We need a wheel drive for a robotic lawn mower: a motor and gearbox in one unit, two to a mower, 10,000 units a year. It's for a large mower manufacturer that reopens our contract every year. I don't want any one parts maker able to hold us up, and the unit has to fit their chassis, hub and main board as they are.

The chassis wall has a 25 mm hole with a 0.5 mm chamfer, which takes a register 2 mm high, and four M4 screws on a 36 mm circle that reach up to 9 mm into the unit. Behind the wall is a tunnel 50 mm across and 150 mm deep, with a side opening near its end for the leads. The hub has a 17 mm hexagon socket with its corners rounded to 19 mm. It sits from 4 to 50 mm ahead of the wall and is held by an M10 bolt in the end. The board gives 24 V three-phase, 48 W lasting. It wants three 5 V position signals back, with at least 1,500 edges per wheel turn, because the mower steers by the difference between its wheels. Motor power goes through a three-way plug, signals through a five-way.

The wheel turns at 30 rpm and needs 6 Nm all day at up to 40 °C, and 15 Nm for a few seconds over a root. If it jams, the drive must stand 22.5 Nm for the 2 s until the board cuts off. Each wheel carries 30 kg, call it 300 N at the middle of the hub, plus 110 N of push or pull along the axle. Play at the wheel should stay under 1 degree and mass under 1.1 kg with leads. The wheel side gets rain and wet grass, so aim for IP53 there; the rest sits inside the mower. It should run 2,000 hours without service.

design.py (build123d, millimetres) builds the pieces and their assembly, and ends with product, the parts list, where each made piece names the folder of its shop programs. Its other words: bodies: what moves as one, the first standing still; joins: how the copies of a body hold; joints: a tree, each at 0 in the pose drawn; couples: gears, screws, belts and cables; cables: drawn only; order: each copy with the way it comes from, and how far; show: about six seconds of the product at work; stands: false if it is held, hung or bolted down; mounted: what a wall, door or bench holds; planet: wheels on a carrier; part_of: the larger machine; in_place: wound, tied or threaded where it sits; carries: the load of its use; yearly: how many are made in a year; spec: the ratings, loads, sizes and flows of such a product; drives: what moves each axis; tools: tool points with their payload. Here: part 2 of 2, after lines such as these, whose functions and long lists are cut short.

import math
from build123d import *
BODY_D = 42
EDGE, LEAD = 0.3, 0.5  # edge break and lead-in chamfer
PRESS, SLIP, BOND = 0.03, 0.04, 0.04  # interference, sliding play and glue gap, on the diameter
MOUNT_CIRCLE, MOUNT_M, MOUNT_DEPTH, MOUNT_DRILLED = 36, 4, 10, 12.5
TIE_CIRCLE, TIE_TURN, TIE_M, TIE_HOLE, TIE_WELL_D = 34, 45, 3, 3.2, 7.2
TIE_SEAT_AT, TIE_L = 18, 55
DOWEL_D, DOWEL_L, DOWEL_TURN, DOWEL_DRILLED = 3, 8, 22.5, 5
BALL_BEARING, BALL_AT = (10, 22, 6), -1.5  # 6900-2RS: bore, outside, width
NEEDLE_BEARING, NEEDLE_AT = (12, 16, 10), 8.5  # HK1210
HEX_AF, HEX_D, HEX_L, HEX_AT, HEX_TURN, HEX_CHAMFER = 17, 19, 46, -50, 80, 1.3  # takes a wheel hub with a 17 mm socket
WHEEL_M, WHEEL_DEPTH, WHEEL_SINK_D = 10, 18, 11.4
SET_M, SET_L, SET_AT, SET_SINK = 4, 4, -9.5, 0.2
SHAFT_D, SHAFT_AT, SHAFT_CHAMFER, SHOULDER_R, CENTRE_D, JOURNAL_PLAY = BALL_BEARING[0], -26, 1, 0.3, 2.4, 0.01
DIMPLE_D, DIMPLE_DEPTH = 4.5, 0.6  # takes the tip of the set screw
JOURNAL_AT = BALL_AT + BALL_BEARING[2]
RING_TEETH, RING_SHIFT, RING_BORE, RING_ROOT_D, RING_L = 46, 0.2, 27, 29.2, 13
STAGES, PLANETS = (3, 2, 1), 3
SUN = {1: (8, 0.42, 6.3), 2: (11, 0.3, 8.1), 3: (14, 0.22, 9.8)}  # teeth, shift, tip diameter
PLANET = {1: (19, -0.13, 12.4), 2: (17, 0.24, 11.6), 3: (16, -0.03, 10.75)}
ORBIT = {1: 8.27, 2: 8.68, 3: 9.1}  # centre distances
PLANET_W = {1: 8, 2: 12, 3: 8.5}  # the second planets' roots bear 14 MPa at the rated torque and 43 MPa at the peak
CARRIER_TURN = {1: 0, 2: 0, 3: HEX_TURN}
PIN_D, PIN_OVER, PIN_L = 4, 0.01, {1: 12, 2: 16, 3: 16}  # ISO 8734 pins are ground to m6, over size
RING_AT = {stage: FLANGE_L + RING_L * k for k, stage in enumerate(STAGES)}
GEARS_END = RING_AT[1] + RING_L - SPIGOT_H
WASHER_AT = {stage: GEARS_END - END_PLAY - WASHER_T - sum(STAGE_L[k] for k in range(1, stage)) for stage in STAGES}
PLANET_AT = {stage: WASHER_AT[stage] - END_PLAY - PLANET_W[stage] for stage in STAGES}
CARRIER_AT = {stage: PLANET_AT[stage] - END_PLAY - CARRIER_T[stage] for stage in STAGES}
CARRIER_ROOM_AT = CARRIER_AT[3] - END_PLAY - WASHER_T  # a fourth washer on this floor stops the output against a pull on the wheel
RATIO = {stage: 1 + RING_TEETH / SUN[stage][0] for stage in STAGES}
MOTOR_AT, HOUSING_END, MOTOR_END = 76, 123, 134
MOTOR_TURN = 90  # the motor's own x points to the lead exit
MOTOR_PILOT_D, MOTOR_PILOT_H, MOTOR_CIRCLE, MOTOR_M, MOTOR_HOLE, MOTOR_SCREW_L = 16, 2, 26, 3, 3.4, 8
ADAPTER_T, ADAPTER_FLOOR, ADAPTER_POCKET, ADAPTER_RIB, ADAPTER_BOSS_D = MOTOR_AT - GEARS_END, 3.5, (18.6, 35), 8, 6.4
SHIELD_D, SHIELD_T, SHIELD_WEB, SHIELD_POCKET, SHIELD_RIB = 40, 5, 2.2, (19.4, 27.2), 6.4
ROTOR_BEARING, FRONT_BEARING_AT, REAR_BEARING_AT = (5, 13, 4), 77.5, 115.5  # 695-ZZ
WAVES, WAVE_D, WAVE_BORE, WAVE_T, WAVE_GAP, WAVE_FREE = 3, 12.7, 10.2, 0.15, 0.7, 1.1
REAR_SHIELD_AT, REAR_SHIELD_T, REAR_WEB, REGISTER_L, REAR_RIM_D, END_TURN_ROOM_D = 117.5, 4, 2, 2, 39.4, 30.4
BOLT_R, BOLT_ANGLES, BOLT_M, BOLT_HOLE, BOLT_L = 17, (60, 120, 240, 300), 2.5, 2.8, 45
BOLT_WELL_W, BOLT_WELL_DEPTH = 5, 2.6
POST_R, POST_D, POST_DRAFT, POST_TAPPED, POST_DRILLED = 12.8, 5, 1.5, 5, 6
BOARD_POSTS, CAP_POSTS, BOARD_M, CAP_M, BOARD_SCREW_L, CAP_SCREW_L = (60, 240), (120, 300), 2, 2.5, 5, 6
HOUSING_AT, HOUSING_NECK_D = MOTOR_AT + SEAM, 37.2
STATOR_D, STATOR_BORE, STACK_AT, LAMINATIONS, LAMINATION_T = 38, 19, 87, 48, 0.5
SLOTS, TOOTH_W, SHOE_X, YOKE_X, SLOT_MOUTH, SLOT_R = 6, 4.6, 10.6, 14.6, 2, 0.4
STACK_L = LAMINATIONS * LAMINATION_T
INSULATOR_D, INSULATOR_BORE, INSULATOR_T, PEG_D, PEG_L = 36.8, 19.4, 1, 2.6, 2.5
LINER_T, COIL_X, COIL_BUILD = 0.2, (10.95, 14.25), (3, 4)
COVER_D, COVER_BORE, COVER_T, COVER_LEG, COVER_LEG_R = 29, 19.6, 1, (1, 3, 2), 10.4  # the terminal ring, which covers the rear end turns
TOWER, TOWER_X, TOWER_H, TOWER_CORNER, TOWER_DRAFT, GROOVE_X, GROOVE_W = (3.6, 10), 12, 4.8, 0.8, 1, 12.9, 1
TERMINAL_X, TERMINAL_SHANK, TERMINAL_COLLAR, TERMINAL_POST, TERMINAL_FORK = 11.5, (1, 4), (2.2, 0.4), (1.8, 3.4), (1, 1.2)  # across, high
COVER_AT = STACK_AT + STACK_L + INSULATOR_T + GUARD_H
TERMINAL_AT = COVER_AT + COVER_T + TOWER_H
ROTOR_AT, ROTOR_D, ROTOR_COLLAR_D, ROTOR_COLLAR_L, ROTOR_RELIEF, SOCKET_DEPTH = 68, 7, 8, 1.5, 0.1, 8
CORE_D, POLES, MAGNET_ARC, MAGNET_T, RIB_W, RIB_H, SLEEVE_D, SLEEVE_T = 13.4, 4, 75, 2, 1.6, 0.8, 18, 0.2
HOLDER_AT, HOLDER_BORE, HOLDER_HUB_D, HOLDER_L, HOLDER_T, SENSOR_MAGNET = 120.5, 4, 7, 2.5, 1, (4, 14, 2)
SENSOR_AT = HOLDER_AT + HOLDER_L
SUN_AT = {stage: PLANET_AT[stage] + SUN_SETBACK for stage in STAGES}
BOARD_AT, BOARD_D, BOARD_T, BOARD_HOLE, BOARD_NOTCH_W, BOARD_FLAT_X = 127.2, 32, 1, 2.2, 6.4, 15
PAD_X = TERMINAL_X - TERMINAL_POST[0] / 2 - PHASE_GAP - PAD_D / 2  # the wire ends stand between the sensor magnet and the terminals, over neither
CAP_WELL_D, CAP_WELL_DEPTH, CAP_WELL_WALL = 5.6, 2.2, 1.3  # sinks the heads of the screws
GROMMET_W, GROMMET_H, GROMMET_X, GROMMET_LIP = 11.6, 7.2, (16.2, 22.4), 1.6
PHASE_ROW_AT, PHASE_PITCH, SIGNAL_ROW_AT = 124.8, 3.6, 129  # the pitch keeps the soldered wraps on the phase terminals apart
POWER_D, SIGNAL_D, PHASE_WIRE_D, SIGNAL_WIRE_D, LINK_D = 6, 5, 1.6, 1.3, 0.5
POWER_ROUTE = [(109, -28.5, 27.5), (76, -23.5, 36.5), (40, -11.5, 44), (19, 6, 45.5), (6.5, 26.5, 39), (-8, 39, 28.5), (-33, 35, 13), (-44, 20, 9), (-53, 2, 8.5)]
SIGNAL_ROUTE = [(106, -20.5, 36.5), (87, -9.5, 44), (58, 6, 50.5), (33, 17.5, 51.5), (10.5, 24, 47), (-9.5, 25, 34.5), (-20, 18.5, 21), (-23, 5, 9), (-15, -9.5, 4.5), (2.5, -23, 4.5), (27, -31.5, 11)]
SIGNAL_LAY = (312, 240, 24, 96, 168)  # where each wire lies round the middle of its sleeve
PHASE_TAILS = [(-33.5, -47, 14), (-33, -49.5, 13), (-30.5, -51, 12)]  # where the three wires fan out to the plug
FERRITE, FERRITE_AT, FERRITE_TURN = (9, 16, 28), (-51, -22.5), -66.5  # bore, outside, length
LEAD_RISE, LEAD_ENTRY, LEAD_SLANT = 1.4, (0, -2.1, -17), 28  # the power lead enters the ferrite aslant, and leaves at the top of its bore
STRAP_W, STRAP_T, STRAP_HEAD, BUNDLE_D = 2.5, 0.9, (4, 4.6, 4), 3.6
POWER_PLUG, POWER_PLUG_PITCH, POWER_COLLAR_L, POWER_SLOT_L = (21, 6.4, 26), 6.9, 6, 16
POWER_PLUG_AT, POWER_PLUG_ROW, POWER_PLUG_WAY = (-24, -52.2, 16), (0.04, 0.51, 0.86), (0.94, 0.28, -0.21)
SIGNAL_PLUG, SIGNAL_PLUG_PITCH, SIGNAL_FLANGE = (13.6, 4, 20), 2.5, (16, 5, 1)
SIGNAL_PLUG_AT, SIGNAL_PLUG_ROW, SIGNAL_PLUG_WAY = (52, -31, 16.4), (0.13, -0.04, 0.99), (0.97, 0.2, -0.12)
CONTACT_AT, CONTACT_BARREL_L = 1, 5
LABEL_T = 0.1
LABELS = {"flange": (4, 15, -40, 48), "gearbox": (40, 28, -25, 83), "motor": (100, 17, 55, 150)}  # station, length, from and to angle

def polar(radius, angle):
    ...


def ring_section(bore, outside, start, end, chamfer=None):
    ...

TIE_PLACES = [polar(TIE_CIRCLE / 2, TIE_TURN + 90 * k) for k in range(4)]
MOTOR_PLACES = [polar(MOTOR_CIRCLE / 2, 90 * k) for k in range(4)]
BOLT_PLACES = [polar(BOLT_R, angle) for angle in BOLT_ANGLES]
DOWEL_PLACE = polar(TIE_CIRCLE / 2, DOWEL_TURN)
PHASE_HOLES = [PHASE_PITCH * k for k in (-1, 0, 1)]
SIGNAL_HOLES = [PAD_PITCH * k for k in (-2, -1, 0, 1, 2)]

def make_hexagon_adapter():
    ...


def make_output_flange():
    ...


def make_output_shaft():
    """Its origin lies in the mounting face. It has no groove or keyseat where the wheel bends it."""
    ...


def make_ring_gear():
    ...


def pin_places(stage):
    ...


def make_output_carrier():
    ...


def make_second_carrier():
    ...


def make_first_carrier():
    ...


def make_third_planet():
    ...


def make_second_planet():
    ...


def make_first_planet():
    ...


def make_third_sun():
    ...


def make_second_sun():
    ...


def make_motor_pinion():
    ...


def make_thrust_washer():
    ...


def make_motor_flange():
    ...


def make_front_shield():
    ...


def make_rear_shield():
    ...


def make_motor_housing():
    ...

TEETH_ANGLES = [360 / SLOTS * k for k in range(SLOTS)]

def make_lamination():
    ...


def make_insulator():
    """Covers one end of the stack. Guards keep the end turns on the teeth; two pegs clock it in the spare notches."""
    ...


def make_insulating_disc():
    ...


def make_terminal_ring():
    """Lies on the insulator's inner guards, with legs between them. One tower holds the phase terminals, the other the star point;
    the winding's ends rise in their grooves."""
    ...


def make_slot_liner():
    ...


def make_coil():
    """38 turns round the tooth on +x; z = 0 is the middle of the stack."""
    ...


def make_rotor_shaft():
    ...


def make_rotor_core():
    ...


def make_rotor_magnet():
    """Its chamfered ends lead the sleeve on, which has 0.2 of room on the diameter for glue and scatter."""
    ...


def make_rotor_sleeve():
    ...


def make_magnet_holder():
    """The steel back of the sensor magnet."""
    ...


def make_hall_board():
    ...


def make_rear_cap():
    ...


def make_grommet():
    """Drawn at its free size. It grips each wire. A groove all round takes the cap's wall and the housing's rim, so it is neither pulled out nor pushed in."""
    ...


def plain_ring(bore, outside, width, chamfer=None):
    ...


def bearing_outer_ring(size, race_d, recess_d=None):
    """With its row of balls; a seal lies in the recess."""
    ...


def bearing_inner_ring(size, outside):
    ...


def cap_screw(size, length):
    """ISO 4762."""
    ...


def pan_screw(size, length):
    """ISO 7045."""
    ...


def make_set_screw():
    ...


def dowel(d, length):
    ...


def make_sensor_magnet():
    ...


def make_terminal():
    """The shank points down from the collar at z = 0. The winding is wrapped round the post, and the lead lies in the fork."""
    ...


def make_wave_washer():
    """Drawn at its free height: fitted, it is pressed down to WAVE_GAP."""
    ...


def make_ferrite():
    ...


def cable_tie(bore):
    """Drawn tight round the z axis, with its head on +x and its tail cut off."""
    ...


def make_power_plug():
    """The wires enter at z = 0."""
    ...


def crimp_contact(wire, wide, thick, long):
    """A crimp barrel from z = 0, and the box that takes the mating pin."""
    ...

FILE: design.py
def make_signal_plug():
    """The wires enter at z = 0. Ribs run along its sides, and a panel wing stands off each end."""
    wide, thick, long = SIGNAL_PLUG
    low = (Align.CENTER, Align.CENTER, Align.MIN)
    with BuildPart() as plug:
        Box(*SIGNAL_FLANGE, align=low)
        Box(wide, thick, long, align=low)
        with Locations((0, 0, SIGNAL_FLANGE[2] + 1.5)):
            with GridLocations(SIGNAL_PLUG_PITCH, thick, 4, 2):
                Box(1, 1.2, long / 2, align=low, mode=Mode.SUBTRACT)
        with BuildSketch(Plane.XZ):
            Polygon((wide / 2, 2), (wide / 2 + 2, 11), (wide / 2 + 1.2, 11), (wide / 2, 6), align=None)
            mirror(about=Plane.YZ)
        extrude(amount=thick / 3, both=True)
        with Locations((0, -thick / 2, 0.6 * long)):
            Box(SIGNAL_PLUG_PITCH, 1.6, 0.4 * long, align=low)  # the key
        with GridLocations(SIGNAL_PLUG_PITCH, 1, 5, 1):
            Box(2, 2, long, align=low, mode=Mode.SUBTRACT)
    return plug.part


def label(name):
    _, length, start, end = LABELS[name]
    with BuildPart() as film:
        revolve(ring_section(BODY_D, BODY_D + 2 * LABEL_T, 0, length), Axis.Z, end - start)
        fillet(film.edges().filter_by(lambda edge: edge.length < 2 * LABEL_T), 1.5)
    return film.part


# ================================================================ places
AXIS = Location(Plane((0, 0, BODY_D / 2), x_dir=(0, 0, 1), z_dir=(1, 0, 0)))
FLIP = Rot(180, 0, 0)


def on_axis(station, turn=0, place=(0, 0)):
    return AXIS * Rot(0, 0, turn) * Pos(*place, station)


def in_motor(station, place=(0, 0), turn=0):
    return on_axis(station, MOTOR_TURN + turn, place)


def planet_place(stage, k):
    """A planet rolls in the ring as it is carried round from the top, where one of its teeth points outward."""
    orbit = CARRIER_TURN[stage] + 360 / PLANETS * k
    return on_axis(PLANET_AT[stage], orbit, (ORBIT[stage], 0)) * Rot(0, 0, -orbit * RING_TEETH / PLANET[stage][0])


def sun_place(stage):
    facing = 0 if PLANET[stage][0] % 2 else 180 / SUN[stage][0]
    return on_axis(SUN_AT[stage], facing + CARRIER_TURN[stage] * RATIO[stage])


def pin_locations(stage):
    return [on_axis(CARRIER_AT[stage], CARRIER_TURN[stage], place) for place in pin_places(stage)]


def plug_place(at, row, way):
    way = Vector(way).normalized()
    return Location(Plane(at, x_dir=Vector(row) - way * way.dot(Vector(row)), z_dir=way))


FERRITE_WAY = Vector(*polar(1, FERRITE_TURN))
FERRITE_PLACE = Location(Plane((*FERRITE_AT, FERRITE[1] / 2), x_dir=(0, 0, 1), z_dir=FERRITE_WAY))
POWER_PLUG_PLACE = plug_place(POWER_PLUG_AT, POWER_PLUG_ROW, POWER_PLUG_WAY)
SIGNAL_PLUG_PLACE = plug_place(SIGNAL_PLUG_AT, SIGNAL_PLUG_ROW, SIGNAL_PLUG_WAY)
POWER_CONTACTS = [POWER_PLUG_PLACE * Pos(POWER_PLUG_PITCH * k, 0, CONTACT_AT) for k in (1, 0, -1)]
SIGNAL_CONTACTS = [SIGNAL_PLUG_PLACE * Pos(SIGNAL_PLUG_PITCH * k, 0, CONTACT_AT) for k in (2, 1, 0, -1, -2)]
SLEEVE_TIE_PLACE = FERRITE_PLACE * Pos(*LEAD_ENTRY) * Rot(-LEAD_SLANT, 0, 45)
WIRE_TIE_PLACE = FERRITE_PLACE * Pos(LEAD_RISE, 0, FERRITE[2] / 2 + STRAP_HEAD[2] / 2) * Rot(0, 0, 210)
TERMINAL_PLACES = [*[(TERMINAL_X, y) for y in PHASE_HOLES], (-TERMINAL_X, 0)]

if __name__ == "__main__":
    ring_gear, thrust_washer, lamination, insulator = make_ring_gear(), make_thrust_washer(), make_lamination(), make_insulator()
    third_planet, second_planet, first_planet = make_third_planet(), make_second_planet(), make_first_planet()
    slot_liner, coil, terminal, rotor_magnet = make_slot_liner(), make_coil(), make_terminal(), make_rotor_magnet()
    long_pin, short_pin, ring_dowel = dowel(PIN_D + PIN_OVER, PIN_L[3]), dowel(PIN_D + PIN_OVER, PIN_L[1]), dowel(DOWEL_D, DOWEL_L)
    tie_screw, motor_screw, housing_screw = cap_screw(TIE_M, TIE_L), cap_screw(MOTOR_M, MOTOR_SCREW_L), cap_screw(BOLT_M, BOLT_L)
    board_screw, lid_screw = pan_screw(BOARD_M, BOARD_SCREW_L), pan_screw(CAP_M, CAP_SCREW_L)
    rotor_outer, rotor_inner = bearing_outer_ring(ROTOR_BEARING, 8.1), bearing_inner_ring(ROTOR_BEARING, 7.6)
    power_contact, signal_contact = crimp_contact(PHASE_WIRE_D, POWER_PLUG_PITCH - 2.3, 2, 14), crimp_contact(SIGNAL_WIRE_D, 2, 2, 8)
    assembly = Compound(children=[
        on_axis(0) * make_output_flange(),  # Output flange-1
        on_axis(HEX_AT, HEX_TURN) * make_hexagon_adapter(),  # Hexagon adapter-1
        on_axis(SET_AT, HEX_TURN, (SHAFT_D / 2 - DIMPLE_DEPTH + SET_L, 0)) * Rot(0, 90, 0) * make_set_screw(),  # Set screw-1
        on_axis(0, HEX_TURN) * make_output_shaft(),  # Output shaft-1
        on_axis(BALL_AT) * bearing_outer_ring(BALL_BEARING, 14.2, 20.2),  # Output bearing outer ring-1
        on_axis(BALL_AT + 0.2) * plain_ring(13.9, 20.2, 0.8),  # Output bearing seal-1
        on_axis(BALL_AT) * bearing_inner_ring(BALL_BEARING, 13.8),  # Output bearing inner ring-1
        on_axis(NEEDLE_AT) * plain_ring(NEEDLE_BEARING[0] + SLIP / 2, *NEEDLE_BEARING[1:], LEAD),  # Needle bearing-1
        on_axis(CARRIER_AT[3], CARRIER_TURN[3]) * make_output_carrier(),  # Output carrier-1
        on_axis(CARRIER_AT[2], CARRIER_TURN[2]) * make_second_carrier(),  # Second carrier-1
        on_axis(CARRIER_AT[1], CARRIER_TURN[1]) * make_first_carrier(),  # First carrier-1
        *[place * long_pin for place in pin_locations(3) + pin_locations(2)],  # Long planet pin
        *[place * short_pin for place in pin_locations(1)],  # Short planet pin
        *[planet_place(3, k) * third_planet for k in range(PLANETS)],  # Third planet
        *[planet_place(2, k) * second_planet for k in range(PLANETS)],  # Second planet
        *[planet_place(1, k) * first_planet for k in range(PLANETS)],  # First planet
        sun_place(3) * make_third_sun(),  # Third sun-1
        sun_place(2) * make_second_sun(),  # Second sun-1
        sun_place(1) * make_motor_pinion(),  # Motor pinion-1
        *[on_axis(RING_AT[stage]) * ring_gear for stage in STAGES],  # Ring gear
        *[on_axis(at) * thrust_washer for at in (*WASHER_AT.values(), CARRIER_ROOM_AT)],  # Thrust washer
        *[on_axis(GEARS_END - RING_L * k - DOWEL_L / 2, 0, DOWEL_PLACE) * ring_dowel for k in (3, 2, 1, 0)],  # Ring dowel
        *[on_axis(TIE_SEAT_AT, 0, place) * FLIP * tie_screw for place in TIE_PLACES],  # Gearbox screw
        on_axis(GEARS_END) * make_motor_flange(),  # Motor flange-1
        *[in_motor(MOTOR_AT - ADAPTER_FLOOR, place) * FLIP * motor_screw for place in MOTOR_PLACES],  # Motor screw
        in_motor(MOTOR_AT) * make_front_shield(),  # Front shield-1
        in_motor(HOUSING_AT) * make_motor_housing(),  # Motor housing-1
        in_motor(REAR_SHIELD_AT) * make_rear_shield(),  # Rear shield-1
        *[in_motor(MOTOR_AT + BOLT_WELL_DEPTH, place) * FLIP * housing_screw for place in BOLT_PLACES],  # Housing screw
        *[in_motor(STACK_AT + LAMINATION_T * k) * lamination for k in range(LAMINATIONS)],  # Lamination
        in_motor(STACK_AT) * FLIP * insulator,  # Insulator-1
        in_motor(STACK_AT + STACK_L) * insulator,  # Insulator-2
        *[in_motor(STACK_AT, turn=angle) * slot_liner for angle in TEETH_ANGLES],  # Slot liner
        *[in_motor(STACK_AT + STACK_L / 2, turn=angle) * coil for angle in TEETH_ANGLES],  # Stator coil
        in_motor(MOTOR_AT + SHIELD_T) * make_insulating_disc(),  # Insulating disc-1
        in_motor(COVER_AT) * make_terminal_ring(),  # Terminal ring-1
        *[in_motor(TERMINAL_AT, place) * terminal for place in TERMINAL_PLACES],  # Terminal
        in_motor(ROTOR_AT) * make_rotor_shaft(),  # Rotor shaft-1
        in_motor(STACK_AT) * make_rotor_core(),  # Rotor core-1
        *[in_motor(STACK_AT, turn=360 / POLES * (k + 0.5) - MAGNET_ARC / 2) * rotor_magnet for k in range(POLES)],  # Rotor magnet
        in_motor(STACK_AT) * make_rotor_sleeve(),  # Rotor sleeve-1
        *[in_motor(at) * rotor_outer for at in (FRONT_BEARING_AT, REAR_BEARING_AT)],  # Rotor bearing outer ring
        *[in_motor(at) * rotor_inner for at in (FRONT_BEARING_AT, REAR_BEARING_AT)],  # Rotor bearing inner ring
        in_motor(REAR_BEARING_AT + ROTOR_BEARING[2] + (WAVE_GAP - WAVE_FREE) / 2) * make_wave_washer(),  # Wave washer-1
        in_motor(HOLDER_AT) * make_magnet_holder(),  # Magnet holder-1
        in_motor(SENSOR_AT) * make_sensor_magnet(),  # Sensor magnet-1
        in_motor(BOARD_AT + BOARD_T) * FLIP * make_hall_board(),  # Hall board-1
        *[in_motor(BOARD_AT + BOARD_T, polar(POST_R, angle)) * board_screw for angle in BOARD_POSTS],  # Board screw
        in_motor(HOUSING_END) * make_grommet(),  # Grommet-1
        in_motor(HOUSING_END) * make_rear_cap(),  # Rear cap-1
        *[in_motor(MOTOR_END - CAP_WELL_DEPTH, polar(POST_R, angle)) * lid_screw for angle in CAP_POSTS],  # Cap screw
        FERRITE_PLACE * make_ferrite(),  # Ferrite-1
        SLEEVE_TIE_PLACE * cable_tie(POWER_D),  # Sleeve tie-1
        WIRE_TIE_PLACE * cable_tie(BUNDLE_D),  # Wire tie-1
        POWER_PLUG_PLACE * make_power_plug(),  # Power plug-1
        *[place * power_contact for place in POWER_CONTACTS],  # Power contact
        SIGNAL_PLUG_PLACE * make_signal_plug(),  # Signal plug-1
        *[place * signal_contact for place in SIGNAL_CONTACTS],  # Signal contact
        on_axis(LABELS["flange"][0], LABELS["flange"][2]) * label("flange"),  # Flange label-1
        on_axis(LABELS["gearbox"][0], LABELS["gearbox"][2]) * label("gearbox"),  # Gearbox label-1
        on_axis(LABELS["motor"][0], LABELS["motor"][2]) * label("motor"),  # Motor label-1
    ])


# ================================================================ wiring
def node(place, way=(0, 0, 1)):
    """A point and a heading, from a location and a direction in it."""
    return place.position, ((place * Pos(*way)).position - place.position).normalized()


def motor_node(x, y, station, way):
    return node(in_motor(station, (x, y)), way)


def sleeve_nodes(route, last=None, step=14):
    """Even steps along a smooth curve; last: the point and heading at which it ends."""
    if last:
        curve = Spline([*route, last[0]], tangents=[Vector(route[1]) - Vector(route[0]), last[1]])
    else:
        curve = Spline(route)
    count = round(curve.length / step)
    return [(curve @ (k / count), curve % (k / count)) for k in range(count + 1)]


def inside(sleeve, radius, angle):
    """A wire's way in a sleeve, at an even distance from its middle."""
    nodes, up = [], Vector(0, 0, 1)
    for point, way in sleeve:
        up = (up - way * up.dot(way)).normalized()
        across, along = polar(radius, angle)
        nodes.append((point + up * across + way.cross(up) * along, way))
    return nodes


def cable(d, finish, nodes):
    return {"d": d, "finish": finish, "through": [["frame", [round(v, 2) for v in point], [round(v, 3) for v in way]] for point, way in nodes]}


power_sleeve = [*sleeve_nodes(POWER_ROUTE, node(SLEEVE_TIE_PLACE)), node(FERRITE_PLACE * Pos(0, 0, -6)), node(FERRITE_PLACE * Pos(LEAD_RISE, 0, FERRITE[2] / 2))]
signal_sleeve = sleeve_nodes(SIGNAL_ROUTE)
COIL_END, COIL_R = STACK_AT + STACK_L + INSULATOR_T + COIL_BUILD[0], COIL_X[0] + 0.6


def phase_wire(k, colour):
    """From the fork of its terminal through the grommet, the sleeve and the ferrite to its contact."""
    through = [motor_node(x, PHASE_HOLES[k], PHASE_ROW_AT, (1, 0, 0)) for x in (TERMINAL_X + TERMINAL_POST[0] / 2, *GROMMET_X)]
    run = inside(power_sleeve, 0.95, 120 * k)
    tie = (run[-1][0] + FERRITE_WAY * STRAP_HEAD[2], FERRITE_WAY)
    mouth = node(POWER_CONTACTS[k])
    tail = (Vector(PHASE_TAILS[k]), (mouth[0] - tie[0]).normalized())
    return cable(PHASE_WIRE_D, f"{colour} plastic", [*through, *run, tie, tail, mouth, node(POWER_CONTACTS[k] * Pos(0, 0, CONTACT_BARREL_L))])


def signal_wire(k, colour):
    """From its pad on the Hall board through the grommet and the sleeve to its contact."""
    y = -SIGNAL_HOLES[k]
    start = [motor_node(PAD_X, y, BOARD_AT + BOARD_T, (0.85, 0, 0.53)), *[motor_node(x, y, SIGNAL_ROW_AT, (1, 0, 0)) for x in GROMMET_X]]
    return cable(SIGNAL_WIRE_D, f"{colour} plastic", [*start, *inside(signal_sleeve, 1.2, SIGNAL_LAY[k]), node(SIGNAL_CONTACTS[k]), node(SIGNAL_CONTACTS[k] * Pos(0, 0, CONTACT_BARREL_L))])


def winding_link(radius, start, end, station):
    angles = range(start, end + 1, 30)
    return cable(LINK_D, "copper", [motor_node(*polar(radius, angle), station, (*polar(1, angle + 90), 0)) for angle in angles])


def winding_end(side, turn):
    """From a coil up a groove of the terminal ring to a terminal: its own at turn 0, the star point's at 180. side: -1, 0 or 1."""
    x, y, wrap = GROOVE_X + GROOVE_W / 2, side * PHASE_PITCH, TERMINAL_AT + 1.5
    if side:
        start = [(*polar(13.5, 42 * side), COIL_END - 0.4, (0.75, -0.65 * side, -0.1)), (x, y + 1.4 * side, COIL_END + 0.4, (0, -0.87 * side, 0.5))]
    else:
        start = [(x, 0, COIL_END + 0.7, (0, 0, 1))]
    rise = [(x, y, station, (0, 0, 1)) for station in (COVER_AT + COVER_T / 2, TERMINAL_AT)]
    across = side if turn else 0
    end = (TERMINAL_X + TERMINAL_POST[0] / 2 * (not across), across * TERMINAL_POST[0] / 2 if turn else y, wrap, (-0.6, -0.6 * across, 0.5))
    return cable(LINK_D, "copper", [node(in_motor(station, (px, py), turn), way) for px, py, station, way in (*start, *rise, end)])


def copies(name, count, first=1):
    return [f"{name}-{k}" for k in range(first, first + count)]


def put(names, way, travel):
    return {"put": [names] if isinstance(names, str) else names, "from": [round(v, 4) for v in way], "travel": travel}


def outward(angle):
    return node(on_axis(0, angle), (1, 0, 0))[1]


def made(folder, material, finish):
    return {"folder": folder, "material": material, "finish": finish}


def bought(name, material, finish, grams, **more):
    return {"bought": name, "material": material, "finish": finish, "grams": grams, **more}


FRONT, REAR = [-1, 0, 0], [1, 0, 0]
PLANET_NAME, SUN_NAME = {3: "Third planet", 2: "Second planet", 1: "First planet"}, {3: "Third sun-1", 2: "Second sun-1", 1: "Motor pinion-1"}
CARRIER_NAME = {3: "Output carrier-1", 2: "Second carrier-1", 1: "First carrier-1"}
PINS = {3: copies("Long planet pin", 3), 2: copies("Long planet pin", 3, 4), 1: copies("Short planet pin", 3)}
CARRIER_BODY, SUN_BODY = {3: "output", 2: "second carrier", 1: "first carrier"}, {3: "second carrier", 2: "first carrier", 1: "rotor"}
PLANET_BODIES = [(stage, k, f"{PLANET_NAME[stage].lower()} {k + 1}") for stage in STAGES for k in range(PLANETS)]
GEAR_STEEL, CARRIER_STEEL, DIE_CAST, NYLON = "case-hardening steel 16MnCr5", "steel C45", "aluminium A380", "PA6-GF30"
TOUGH_STEEL = "alloy steel 42CrMo4"  # as sold, quenched and tempered to 30 HRC
# At 2 A the unit takes 42 of the 48 W on offer. Winding (5 W), iron and bearings (4 W) and gears (10 W) warm it by about 60 K in still air; its nylon bears 130 C.
MOTOR_RATED, MOTOR_PEAK, MOTOR_RPM, EFFICIENCY = 0.07, 0.214, 4500, 0.7  # N m at 2 A, lasting, and at 5.6 A, for 2 s
TOTAL_RATIO = math.prod(RATIO.values())

product = {
    "name": "Robotic mower wheel gearmotor",
    "yearly": 10000,
    "pieces": {
        "Hexagon adapter": made("hexagon_adapter", "stainless steel 420", "stainless steel"),  # bar as sold, quenched and tempered to 500 MPa yield
        "Output flange": made("output_flange", "aluminium 6061-T6", "aluminium"),
        "Output shaft": made("output_shaft", GEAR_STEEL, "steel"),
        "Output carrier": made("output_carrier", TOUGH_STEEL, "steel"),
        "Second carrier": made("second_carrier", CARRIER_STEEL, "steel"),
        "First carrier": made("first_carrier", CARRIER_STEEL, "steel"),
        "Third planet": made("third_planet", GEAR_STEEL, "steel"),
        "Second planet": made("second_planet", NYLON, "white plastic"),
        "First planet": made("first_planet", NYLON, "white plastic"),
        "Third sun": made("third_sun", GEAR_STEEL, "steel"),
        "Second sun": made("second_sun", GEAR_STEEL, "steel"),
        "Motor pinion": made("motor_pinion", GEAR_STEEL, "steel"),
        "Ring gear": made("ring_gear", TOUGH_STEEL, "blackened steel"),
        "Thrust washer": made("thrust_washer", "spring steel", "steel"),
        "Motor flange": made("motor_flange", DIE_CAST, "black paint"),
        "Front shield": made("front_shield", DIE_CAST, "aluminium"),
        "Rear shield": made("rear_shield", DIE_CAST, "aluminium"),
        "Motor housing": made("motor_housing", "mild steel S235", "black paint"),
        "Lamination": made("lamination", "electrical steel M400-50A", "steel"),
        "Insulator": made("insulator", NYLON, "white plastic"),
        "Insulating disc": made("insulating_disc", "PET", "white plastic"),
        "Terminal ring": made("terminal_ring", NYLON, "white plastic"),
        "Rotor shaft": made("rotor_shaft", "steel C45", "steel"),
        "Rotor core": made("rotor_core", "sintered steel", "steel"),  # plain iron powder, Sint-D00
        "Rotor sleeve": made("rotor_sleeve", "stainless steel 304", "stainless steel"),
        "Magnet holder": made("magnet_holder", "free-cutting steel 11SMnPb30", "steel"),
        "Hall board": made("hall_board", "FR4", "green plastic"),
        "Rear cap": made("rear_cap", NYLON, "black plastic"),
        "Grommet": made("grommet", "rubber EPDM", "black rubber"),
        "Output bearing outer ring": bought("ball bearing 6900-2RS C3 10 x 22 x 6", "steel", "steel", 6.3),
        "Output bearing seal": bought("ball bearing 6900-2RS C3 10 x 22 x 6", "rubber NBR", "black rubber", 0.2),
        "Output bearing inner ring": bought("ball bearing 6900-2RS C3 10 x 22 x 6", "steel", "steel", 3),
        "Needle bearing": bought("drawn cup needle bearing HK1210 12 x 16 x 10", "steel", "steel", 4.6),
        "Rotor bearing outer ring": {"bought": "BEARING 695"},
        "Rotor bearing inner ring": {"bought": "BEARING 695"},
        "Wave washer": bought("wave spring washer 12.7 x 10.2 x 0.15, three waves, 10 N at 0.7", "spring steel", "steel", 0.05, flexible=True),
        "Long planet pin": bought(f"hardened and ground dowel pin ISO 8734 {PIN_D} x {PIN_L[3]}", "bearing steel 100Cr6", "steel", 1.6),
        "Short planet pin": bought(f"hardened and ground dowel pin ISO 8734 {PIN_D} x {PIN_L[1]}", "bearing steel 100Cr6", "steel", 1.2),
        "Ring dowel": {"bought": f"ISO2338 {DOWEL_D}x{DOWEL_L}"},
        # Every screw goes in with medium threadlocker
        "Set screw": {"bought": f"ISO4026 M{SET_M}x{SET_L}", "finish": "blackened steel"},
        "Gearbox screw": {"bought": f"ISO4762 M{TIE_M}x{TIE_L}", "finish": "blackened steel"},
        "Motor screw": {"bought": f"ISO4762 M{MOTOR_M}x{MOTOR_SCREW_L}"},
        "Housing screw": {"bought": f"ISO4762 M{BOLT_M}x{BOLT_L}"},
        "Board screw": {"bought": f"ISO7045 M{BOARD_M}x{BOARD_SCREW_L}"},
        "Cap screw": {"bought": f"ISO7045 M{CAP_M}x{CAP_SCREW_L}"},
        "Slot liner": bought("aramid slot liner paper 0.2 mm", "paper", "#e6d9b0 plastic", 0.1, flexible=True),
        "Stator coil": bought("enamelled copper wire 0.5 mm, 38 turns, motor winding 24 V 2 A", "copper", "copper", 4.9),
        "Terminal": bought("forked solder terminal, knurled press-in shank 1 mm, 10 A", "brass C360", "tin", 0.1),
        "Rotor magnet": bought("neodymium arc magnet N38SH, motor rotor pole", "neodymium", "nickel", 3.6),  # north and south in turn
        "Sensor magnet": bought("bonded ring magnet 14 x 4 x 2 with D bore, four poles, indexed to its flat", "neodymium", "dark grey plastic", 1.7),
        "Ferrite": bought("ferrite sleeve 16 x 9 x 28", "ferrite", "#55585a paint", 19),
        "Sleeve tie": bought("cable tie 2.5 mm, round the sleeve", "PA6", "black plastic", 0.2),
        "Wire tie": bought("cable tie 2.5 mm, round the wires", "PA6", "black plastic", 0.2),
        "Power plug": bought("keyed 3-way plug with crimp contacts, 10 A", "PA6", "#e8e4da plastic", 2.5),

        "Power contact": bought("keyed 3-way plug with crimp contacts, 10 A", "brass C260", "brass", 0.5),
        "Signal plug": bought("keyed 5-way plug of 2.5 mm pitch with crimp contacts, 3 A", "PA6", "black plastic", 0.9),
        "Signal contact": bought("keyed 5-way plug of 2.5 mm pitch with crimp contacts, 3 A", "brass C260", "tin", 0.1),
        "Flange label": bought("self-adhesive label 32 x 15", "PET", "#c4c4c0 plastic", 0.05),
        "Gearbox label": bought("self-adhesive label 40 x 28", "PET", "#c8cac8 plastic", 0.1),
        "Motor label": bought("self-adhesive label 35 x 17", "PET", "#c8c6c4 plastic", 0.05),
    },
    "bodies": {
        "frame": ["Output flange-1"],
        "output": ["Output shaft-1", "Hexagon adapter-1", "Set screw-1", "Output bearing inner ring-1", CARRIER_NAME[3], *PINS[3]],
        "second carrier": [CARRIER_NAME[2], SUN_NAME[3], *PINS[2]],
        "first carrier": [CARRIER_NAME[1], SUN_NAME[2], *PINS[1]],
        "rotor": ["Rotor shaft-1", SUN_NAME[1], "Rotor core-1", *copies("Rotor magnet", POLES), "Rotor sleeve-1", *copies("Rotor bearing inner ring", 2), "Magnet holder-1", "Sensor magnet-1"],
        **{body: [f"{PLANET_NAME[stage]}-{k + 1}"] for stage, k, body in PLANET_BODIES},
    },
    "joins": [
        ["Output bearing outer ring-1", "Output flange-1", "press"],
        ["Needle bearing-1", "Output flange-1", "press"],
        ["Output bearing inner ring-1", "Output shaft-1", "press"],
        ["Output carrier-1", "Output shaft-1", "press"],
        ["Hexagon adapter-1", "Output shaft-1", "press"],
        *[[pin, CARRIER_NAME[stage], "press"] for stage in STAGES for pin in PINS[stage]],
        [SUN_NAME[3], CARRIER_NAME[2], "press"],
        [SUN_NAME[2], CARRIER_NAME[1], "press"],
        [SUN_NAME[1], "Rotor shaft-1", "press"],
        *[[pin, seat, "press"] for pin, seat in zip(copies("Ring dowel", 4), ["Output flange-1", *copies("Ring gear", 3)])],
        # Bonding varnish joins the laminations; impregnating varnish holds liners, insulators, coils and terminal ring
        *[[f"Lamination-{k}", f"Lamination-{k + 1}", "glue"] for k in range(1, LAMINATIONS)],
        *[[name, "Motor housing-1", "glue"] for name in copies("Lamination", LAMINATIONS)],
        *[[name, insulator, "tie"] for name in copies("Stator coil", SLOTS) for insulator in copies("Insulator", 2)],
        *[[name, coil, "glue"] for name, coil in zip(copies("Slot liner", SLOTS), copies("Stator coil", SLOTS))],
        ["Insulator-1", "Lamination-1", "glue"],
        ["Insulator-2", f"Lamination-{LAMINATIONS}", "glue"],
        ["Terminal ring-1", "Insulator-2", "glue"],
        *[[name, "Terminal ring-1", "press"] for name in copies("Terminal", 4)],
        ["Insulating disc-1", "Front shield-1", "glue"],
        ["Rotor core-1", "Rotor shaft-1", "glue"],
        *[[name, other, "glue"] for name in copies("Rotor magnet", POLES) for other in ("Rotor core-1", "Rotor sleeve-1")],
        *[[name, "Rotor shaft-1", "press"] for name in copies("Rotor bearing inner ring", 2)],
        ["Rotor bearing outer ring-1", "Front shield-1", "glue"],
        ["Magnet holder-1", "Rotor shaft-1", "press"],
        ["Sensor magnet-1", "Magnet holder-1", "glue"],
        ["Flange label-1", "Output flange-1", "glue"],
        *[["Gearbox label-1", ring, "glue"] for ring in copies("Ring gear", 3)],
        ["Motor label-1", "Motor housing-1", "glue"],
    ],
    "joints": [
        *[{"name": body, "type": "hinge", "on": "frame", "moves": body, "at": list(on_axis(at).position), "axis": REAR}
          for body, at in (("output", JOURNAL_AT), ("second carrier", CARRIER_AT[2] + 2), ("first carrier", CARRIER_AT[1] + 2), ("rotor", FRONT_BEARING_AT + 2))],
        *[{"name": body, "type": "hinge", "on": CARRIER_BODY[stage], "moves": body, "at": list((planet_place(stage, k) * Pos(0, 0, PLANET_W[stage] / 2)).position), "axis": REAR}
          for stage, k, body in PLANET_BODIES],
    ],
    "couples": [
        *[{"follows": body, "drive": CARRIER_BODY[stage], "ratio": -RING_TEETH / PLANET[stage][0], "planet": True,
           "between": [f"{PLANET_NAME[stage]}-{k + 1}", f"Ring gear-{STAGES.index(stage) + 1}"]} for stage, k, body in PLANET_BODIES],
        *[{"follows": SUN_BODY[stage], "drive": CARRIER_BODY[stage], "ratio": RATIO[stage], "planet": True,
           "between": [SUN_NAME[stage], f"{PLANET_NAME[stage]}-1"]} for stage in STAGES],
    ],
    "drives": [{"joint": "output", "by": ["Stator coil-1", "Rotor magnet-1"], "rated": round(MOTOR_RATED * TOTAL_RATIO * EFFICIENCY, 1),
                "peak": round(MOTOR_PEAK * TOTAL_RATIO * EFFICIENCY, 1), "speed": round(6 * MOTOR_RPM / TOTAL_RATIO), "brake": False}],
    "tools": [{"on": "Hexagon adapter-1", "at": list(on_axis(HEX_AT + HEX_L / 2).position), "payload_kg": 30}],
    # Phases: 24 V from the three-phase bridge on the mower's main board, which limits the current: 2 A lasting, 3.8 A at 15 N m, 5.6 A at the peak.
    # It runs through the 10 A plug, the ferrite and three 0.5 mm2 wires to the terminals of the coils at -60, 0 and 60 degrees.
    # Links join each to the coil opposite, and those end on the star point's terminal. The board cuts off after 2 s without a Hall edge, when the winding has gained 7 K.
    # Sensors: 5 V, 30 mA from the same board, through the 5-way plug: red 5 V, white ground; green, yellow and blue take the Hall outputs back.
    # The unit has no brake. The mower's stop button and its lift and tilt sensors switch the bridge off; the fuse is at its battery.
    "cables": [
        cable(POWER_D, "black rubber", power_sleeve),
        cable(SIGNAL_D, "black rubber", signal_sleeve),
        *[phase_wire(k, colour) for k, colour in enumerate(("black", "#5a3424", "#c8202c"))],
        *[signal_wire(k, colour) for k, colour in enumerate(("#d03040", "#1e8a5a", "#e0b820", "#2070b0", "white"))],
        *[winding_link(COIL_R + 0.6 * k, 60 * k - 60, 60 * k + 120, STACK_AT - INSULATOR_T - COIL_BUILD[0] - 0.45 - 0.2 * k) for k in range(3)],
        *[winding_end(side, turn) for turn in (0, 180) for side in (-1, 0, 1)],
    ],
    "order": [
        put("Output flange-1", REAR, 0),
        put("Needle bearing-1", FRONT, 30),
        put(["Output bearing outer ring-1", "Output bearing seal-1", "Output bearing inner ring-1"], FRONT, 12),
        put("Thrust washer-4", REAR, 14),
        {"group": "output", "steps": [put("Output carrier-1", REAR, 0), put(PINS[3], REAR, 10), put("Output shaft-1", FRONT, 10)]},
        put("@output", REAR, 60),
        put("Hexagon adapter-1", FRONT, 26),  # pressed up to the inner ring while the shaft's rear end stands on an anvil
        put("Set screw-1", outward(HEX_TURN), 8),
        put("Ring dowel-1", REAR, 10),
        put("Ring gear-1", REAR, 16),
        put(copies("Third planet", 3), REAR, 14),
        put("Thrust washer-1", REAR, 6),
        {"group": "second carrier", "steps": [put(CARRIER_NAME[2], REAR, 0), put(SUN_NAME[3], FRONT, 8), put(PINS[2], REAR, 8)]},
        put("@second carrier", REAR, 16),
        put("Ring dowel-2", REAR, 10),
        put("Ring gear-2", REAR, 16),
        put(copies("Second planet", 3), REAR, 14),
        put("Thrust washer-2", REAR, 6),
        {"group": "first carrier", "steps": [put(CARRIER_NAME[1], REAR, 0), put(SUN_NAME[2], FRONT, 8), put(PINS[1], REAR, 8)]},
        put("@first carrier", REAR, 16),
        put("Ring dowel-3", REAR, 10),
        put("Ring gear-3", REAR, 16),
        put(copies("First planet", 3), REAR, 14),
        put("Thrust washer-3", REAR, 6),
        put("Ring dowel-4", REAR, 10),
        {"group": "motor", "steps": [
            put("Motor housing-1", REAR, 0),
            {"group": "stator", "steps": [
                *[put(name, REAR, 3) for name in copies("Lamination", LAMINATIONS)],
                put(copies("Slot liner", SLOTS), REAR, 28), put("Insulator-1", FRONT, 6), put("Insulator-2", REAR, 6),
                *[{"put": [name], "in_place": "wound"} for name in copies("Stator coil", SLOTS)],
                put("Terminal ring-1", REAR, 6), put(copies("Terminal", 4), REAR, 6)]},
            put("@stator", REAR, 45),
            {"group": "front shield", "steps": [put("Front shield-1", FRONT, 0), put("Insulating disc-1", REAR, 4)]},
            put("@front shield", FRONT, 10),
            {"group": "rotor", "steps": [
                put("Rotor shaft-1", REAR, 0), put("Rotor core-1", REAR, 48), put(copies("Rotor magnet", POLES), REAR, 48), put("Rotor sleeve-1", REAR, 48),
                put(["Rotor bearing outer ring-1", "Rotor bearing inner ring-1"], FRONT, 16), put(["Rotor bearing outer ring-2", "Rotor bearing inner ring-2"], REAR, 20),
                put("Motor pinion-1", FRONT, 10)]},
            put("@rotor", REAR, 66),
            put("Wave washer-1", REAR, 16),
            put("Rear shield-1", REAR, 20),
            put(copies("Housing screw", 4), FRONT, 50),
            put("Magnet holder-1", REAR, 12),
            put("Sensor magnet-1", REAR, 12),
            put("Grommet-1", REAR, 12),  # it comes on the leads, whose phase wires drop into the forks of the terminals, end flush with the posts and are soldered there
            put("Hall board-1", REAR, 12),  # with the signal wires soldered in beforehand, and their ends clipped to 1 mm
            put(copies("Board screw", 2), REAR, 14),
            put("Rear cap-1", REAR, 16),
            put(copies("Cap screw", 2), REAR, 10),
            put("Motor flange-1", FRONT, 20),
            put(copies("Motor screw", 4), FRONT, 24)]},
        put("@motor", REAR, 16),
        put(copies("Gearbox screw", 4), FRONT, 80),
        *[put(f"{name.capitalize()} label-1", outward((start + end) / 2), 5) for name, (_, _, start, end) in LABELS.items()],
        put("Ferrite-1", FERRITE_WAY, 10),
        {"put": ["Sleeve tie-1", "Wire tie-1"], "in_place": "tied"},
        # The contacts are crimped on their wires, then latched in their housings
        put(["Power plug-1", *copies("Power contact", 3)], [0, 0, 1], 10),
        put(["Signal plug-1", *copies("Signal contact", 5)], [0, -1, 0], 10),
    ],
    "show": [{"move": {"output": 540}, "seconds": 3.5, "steady": True}, {"move": {"output": 180}, "seconds": 2.5, "steady": True}],
    "carries": [{"on": ["Hexagon adapter-1"], "newtons": 300, "way": [0, 0, 1]}],
    "stands": False,
    "mounted": ["Output flange-1"],
    "part_of": "robotic lawn mower",
    "spec": {
        "grams": 950,
        "volts": 24, "watts": 48,
        "mates": [["Output flange-1", f"PCD {MOUNT_CIRCLE}"], ["Hexagon adapter-1", f"M{WHEEL_M}"]],
        "loads": [{"joint": "output", "newton_metres": 22.5},  # a blocked wheel: 1.5 times the gearbox's 15 N m
                  *[{"on": "Hexagon adapter-1", "newtons": 110, "way": way} for way in (REAR, FRONT)]],
    },
}
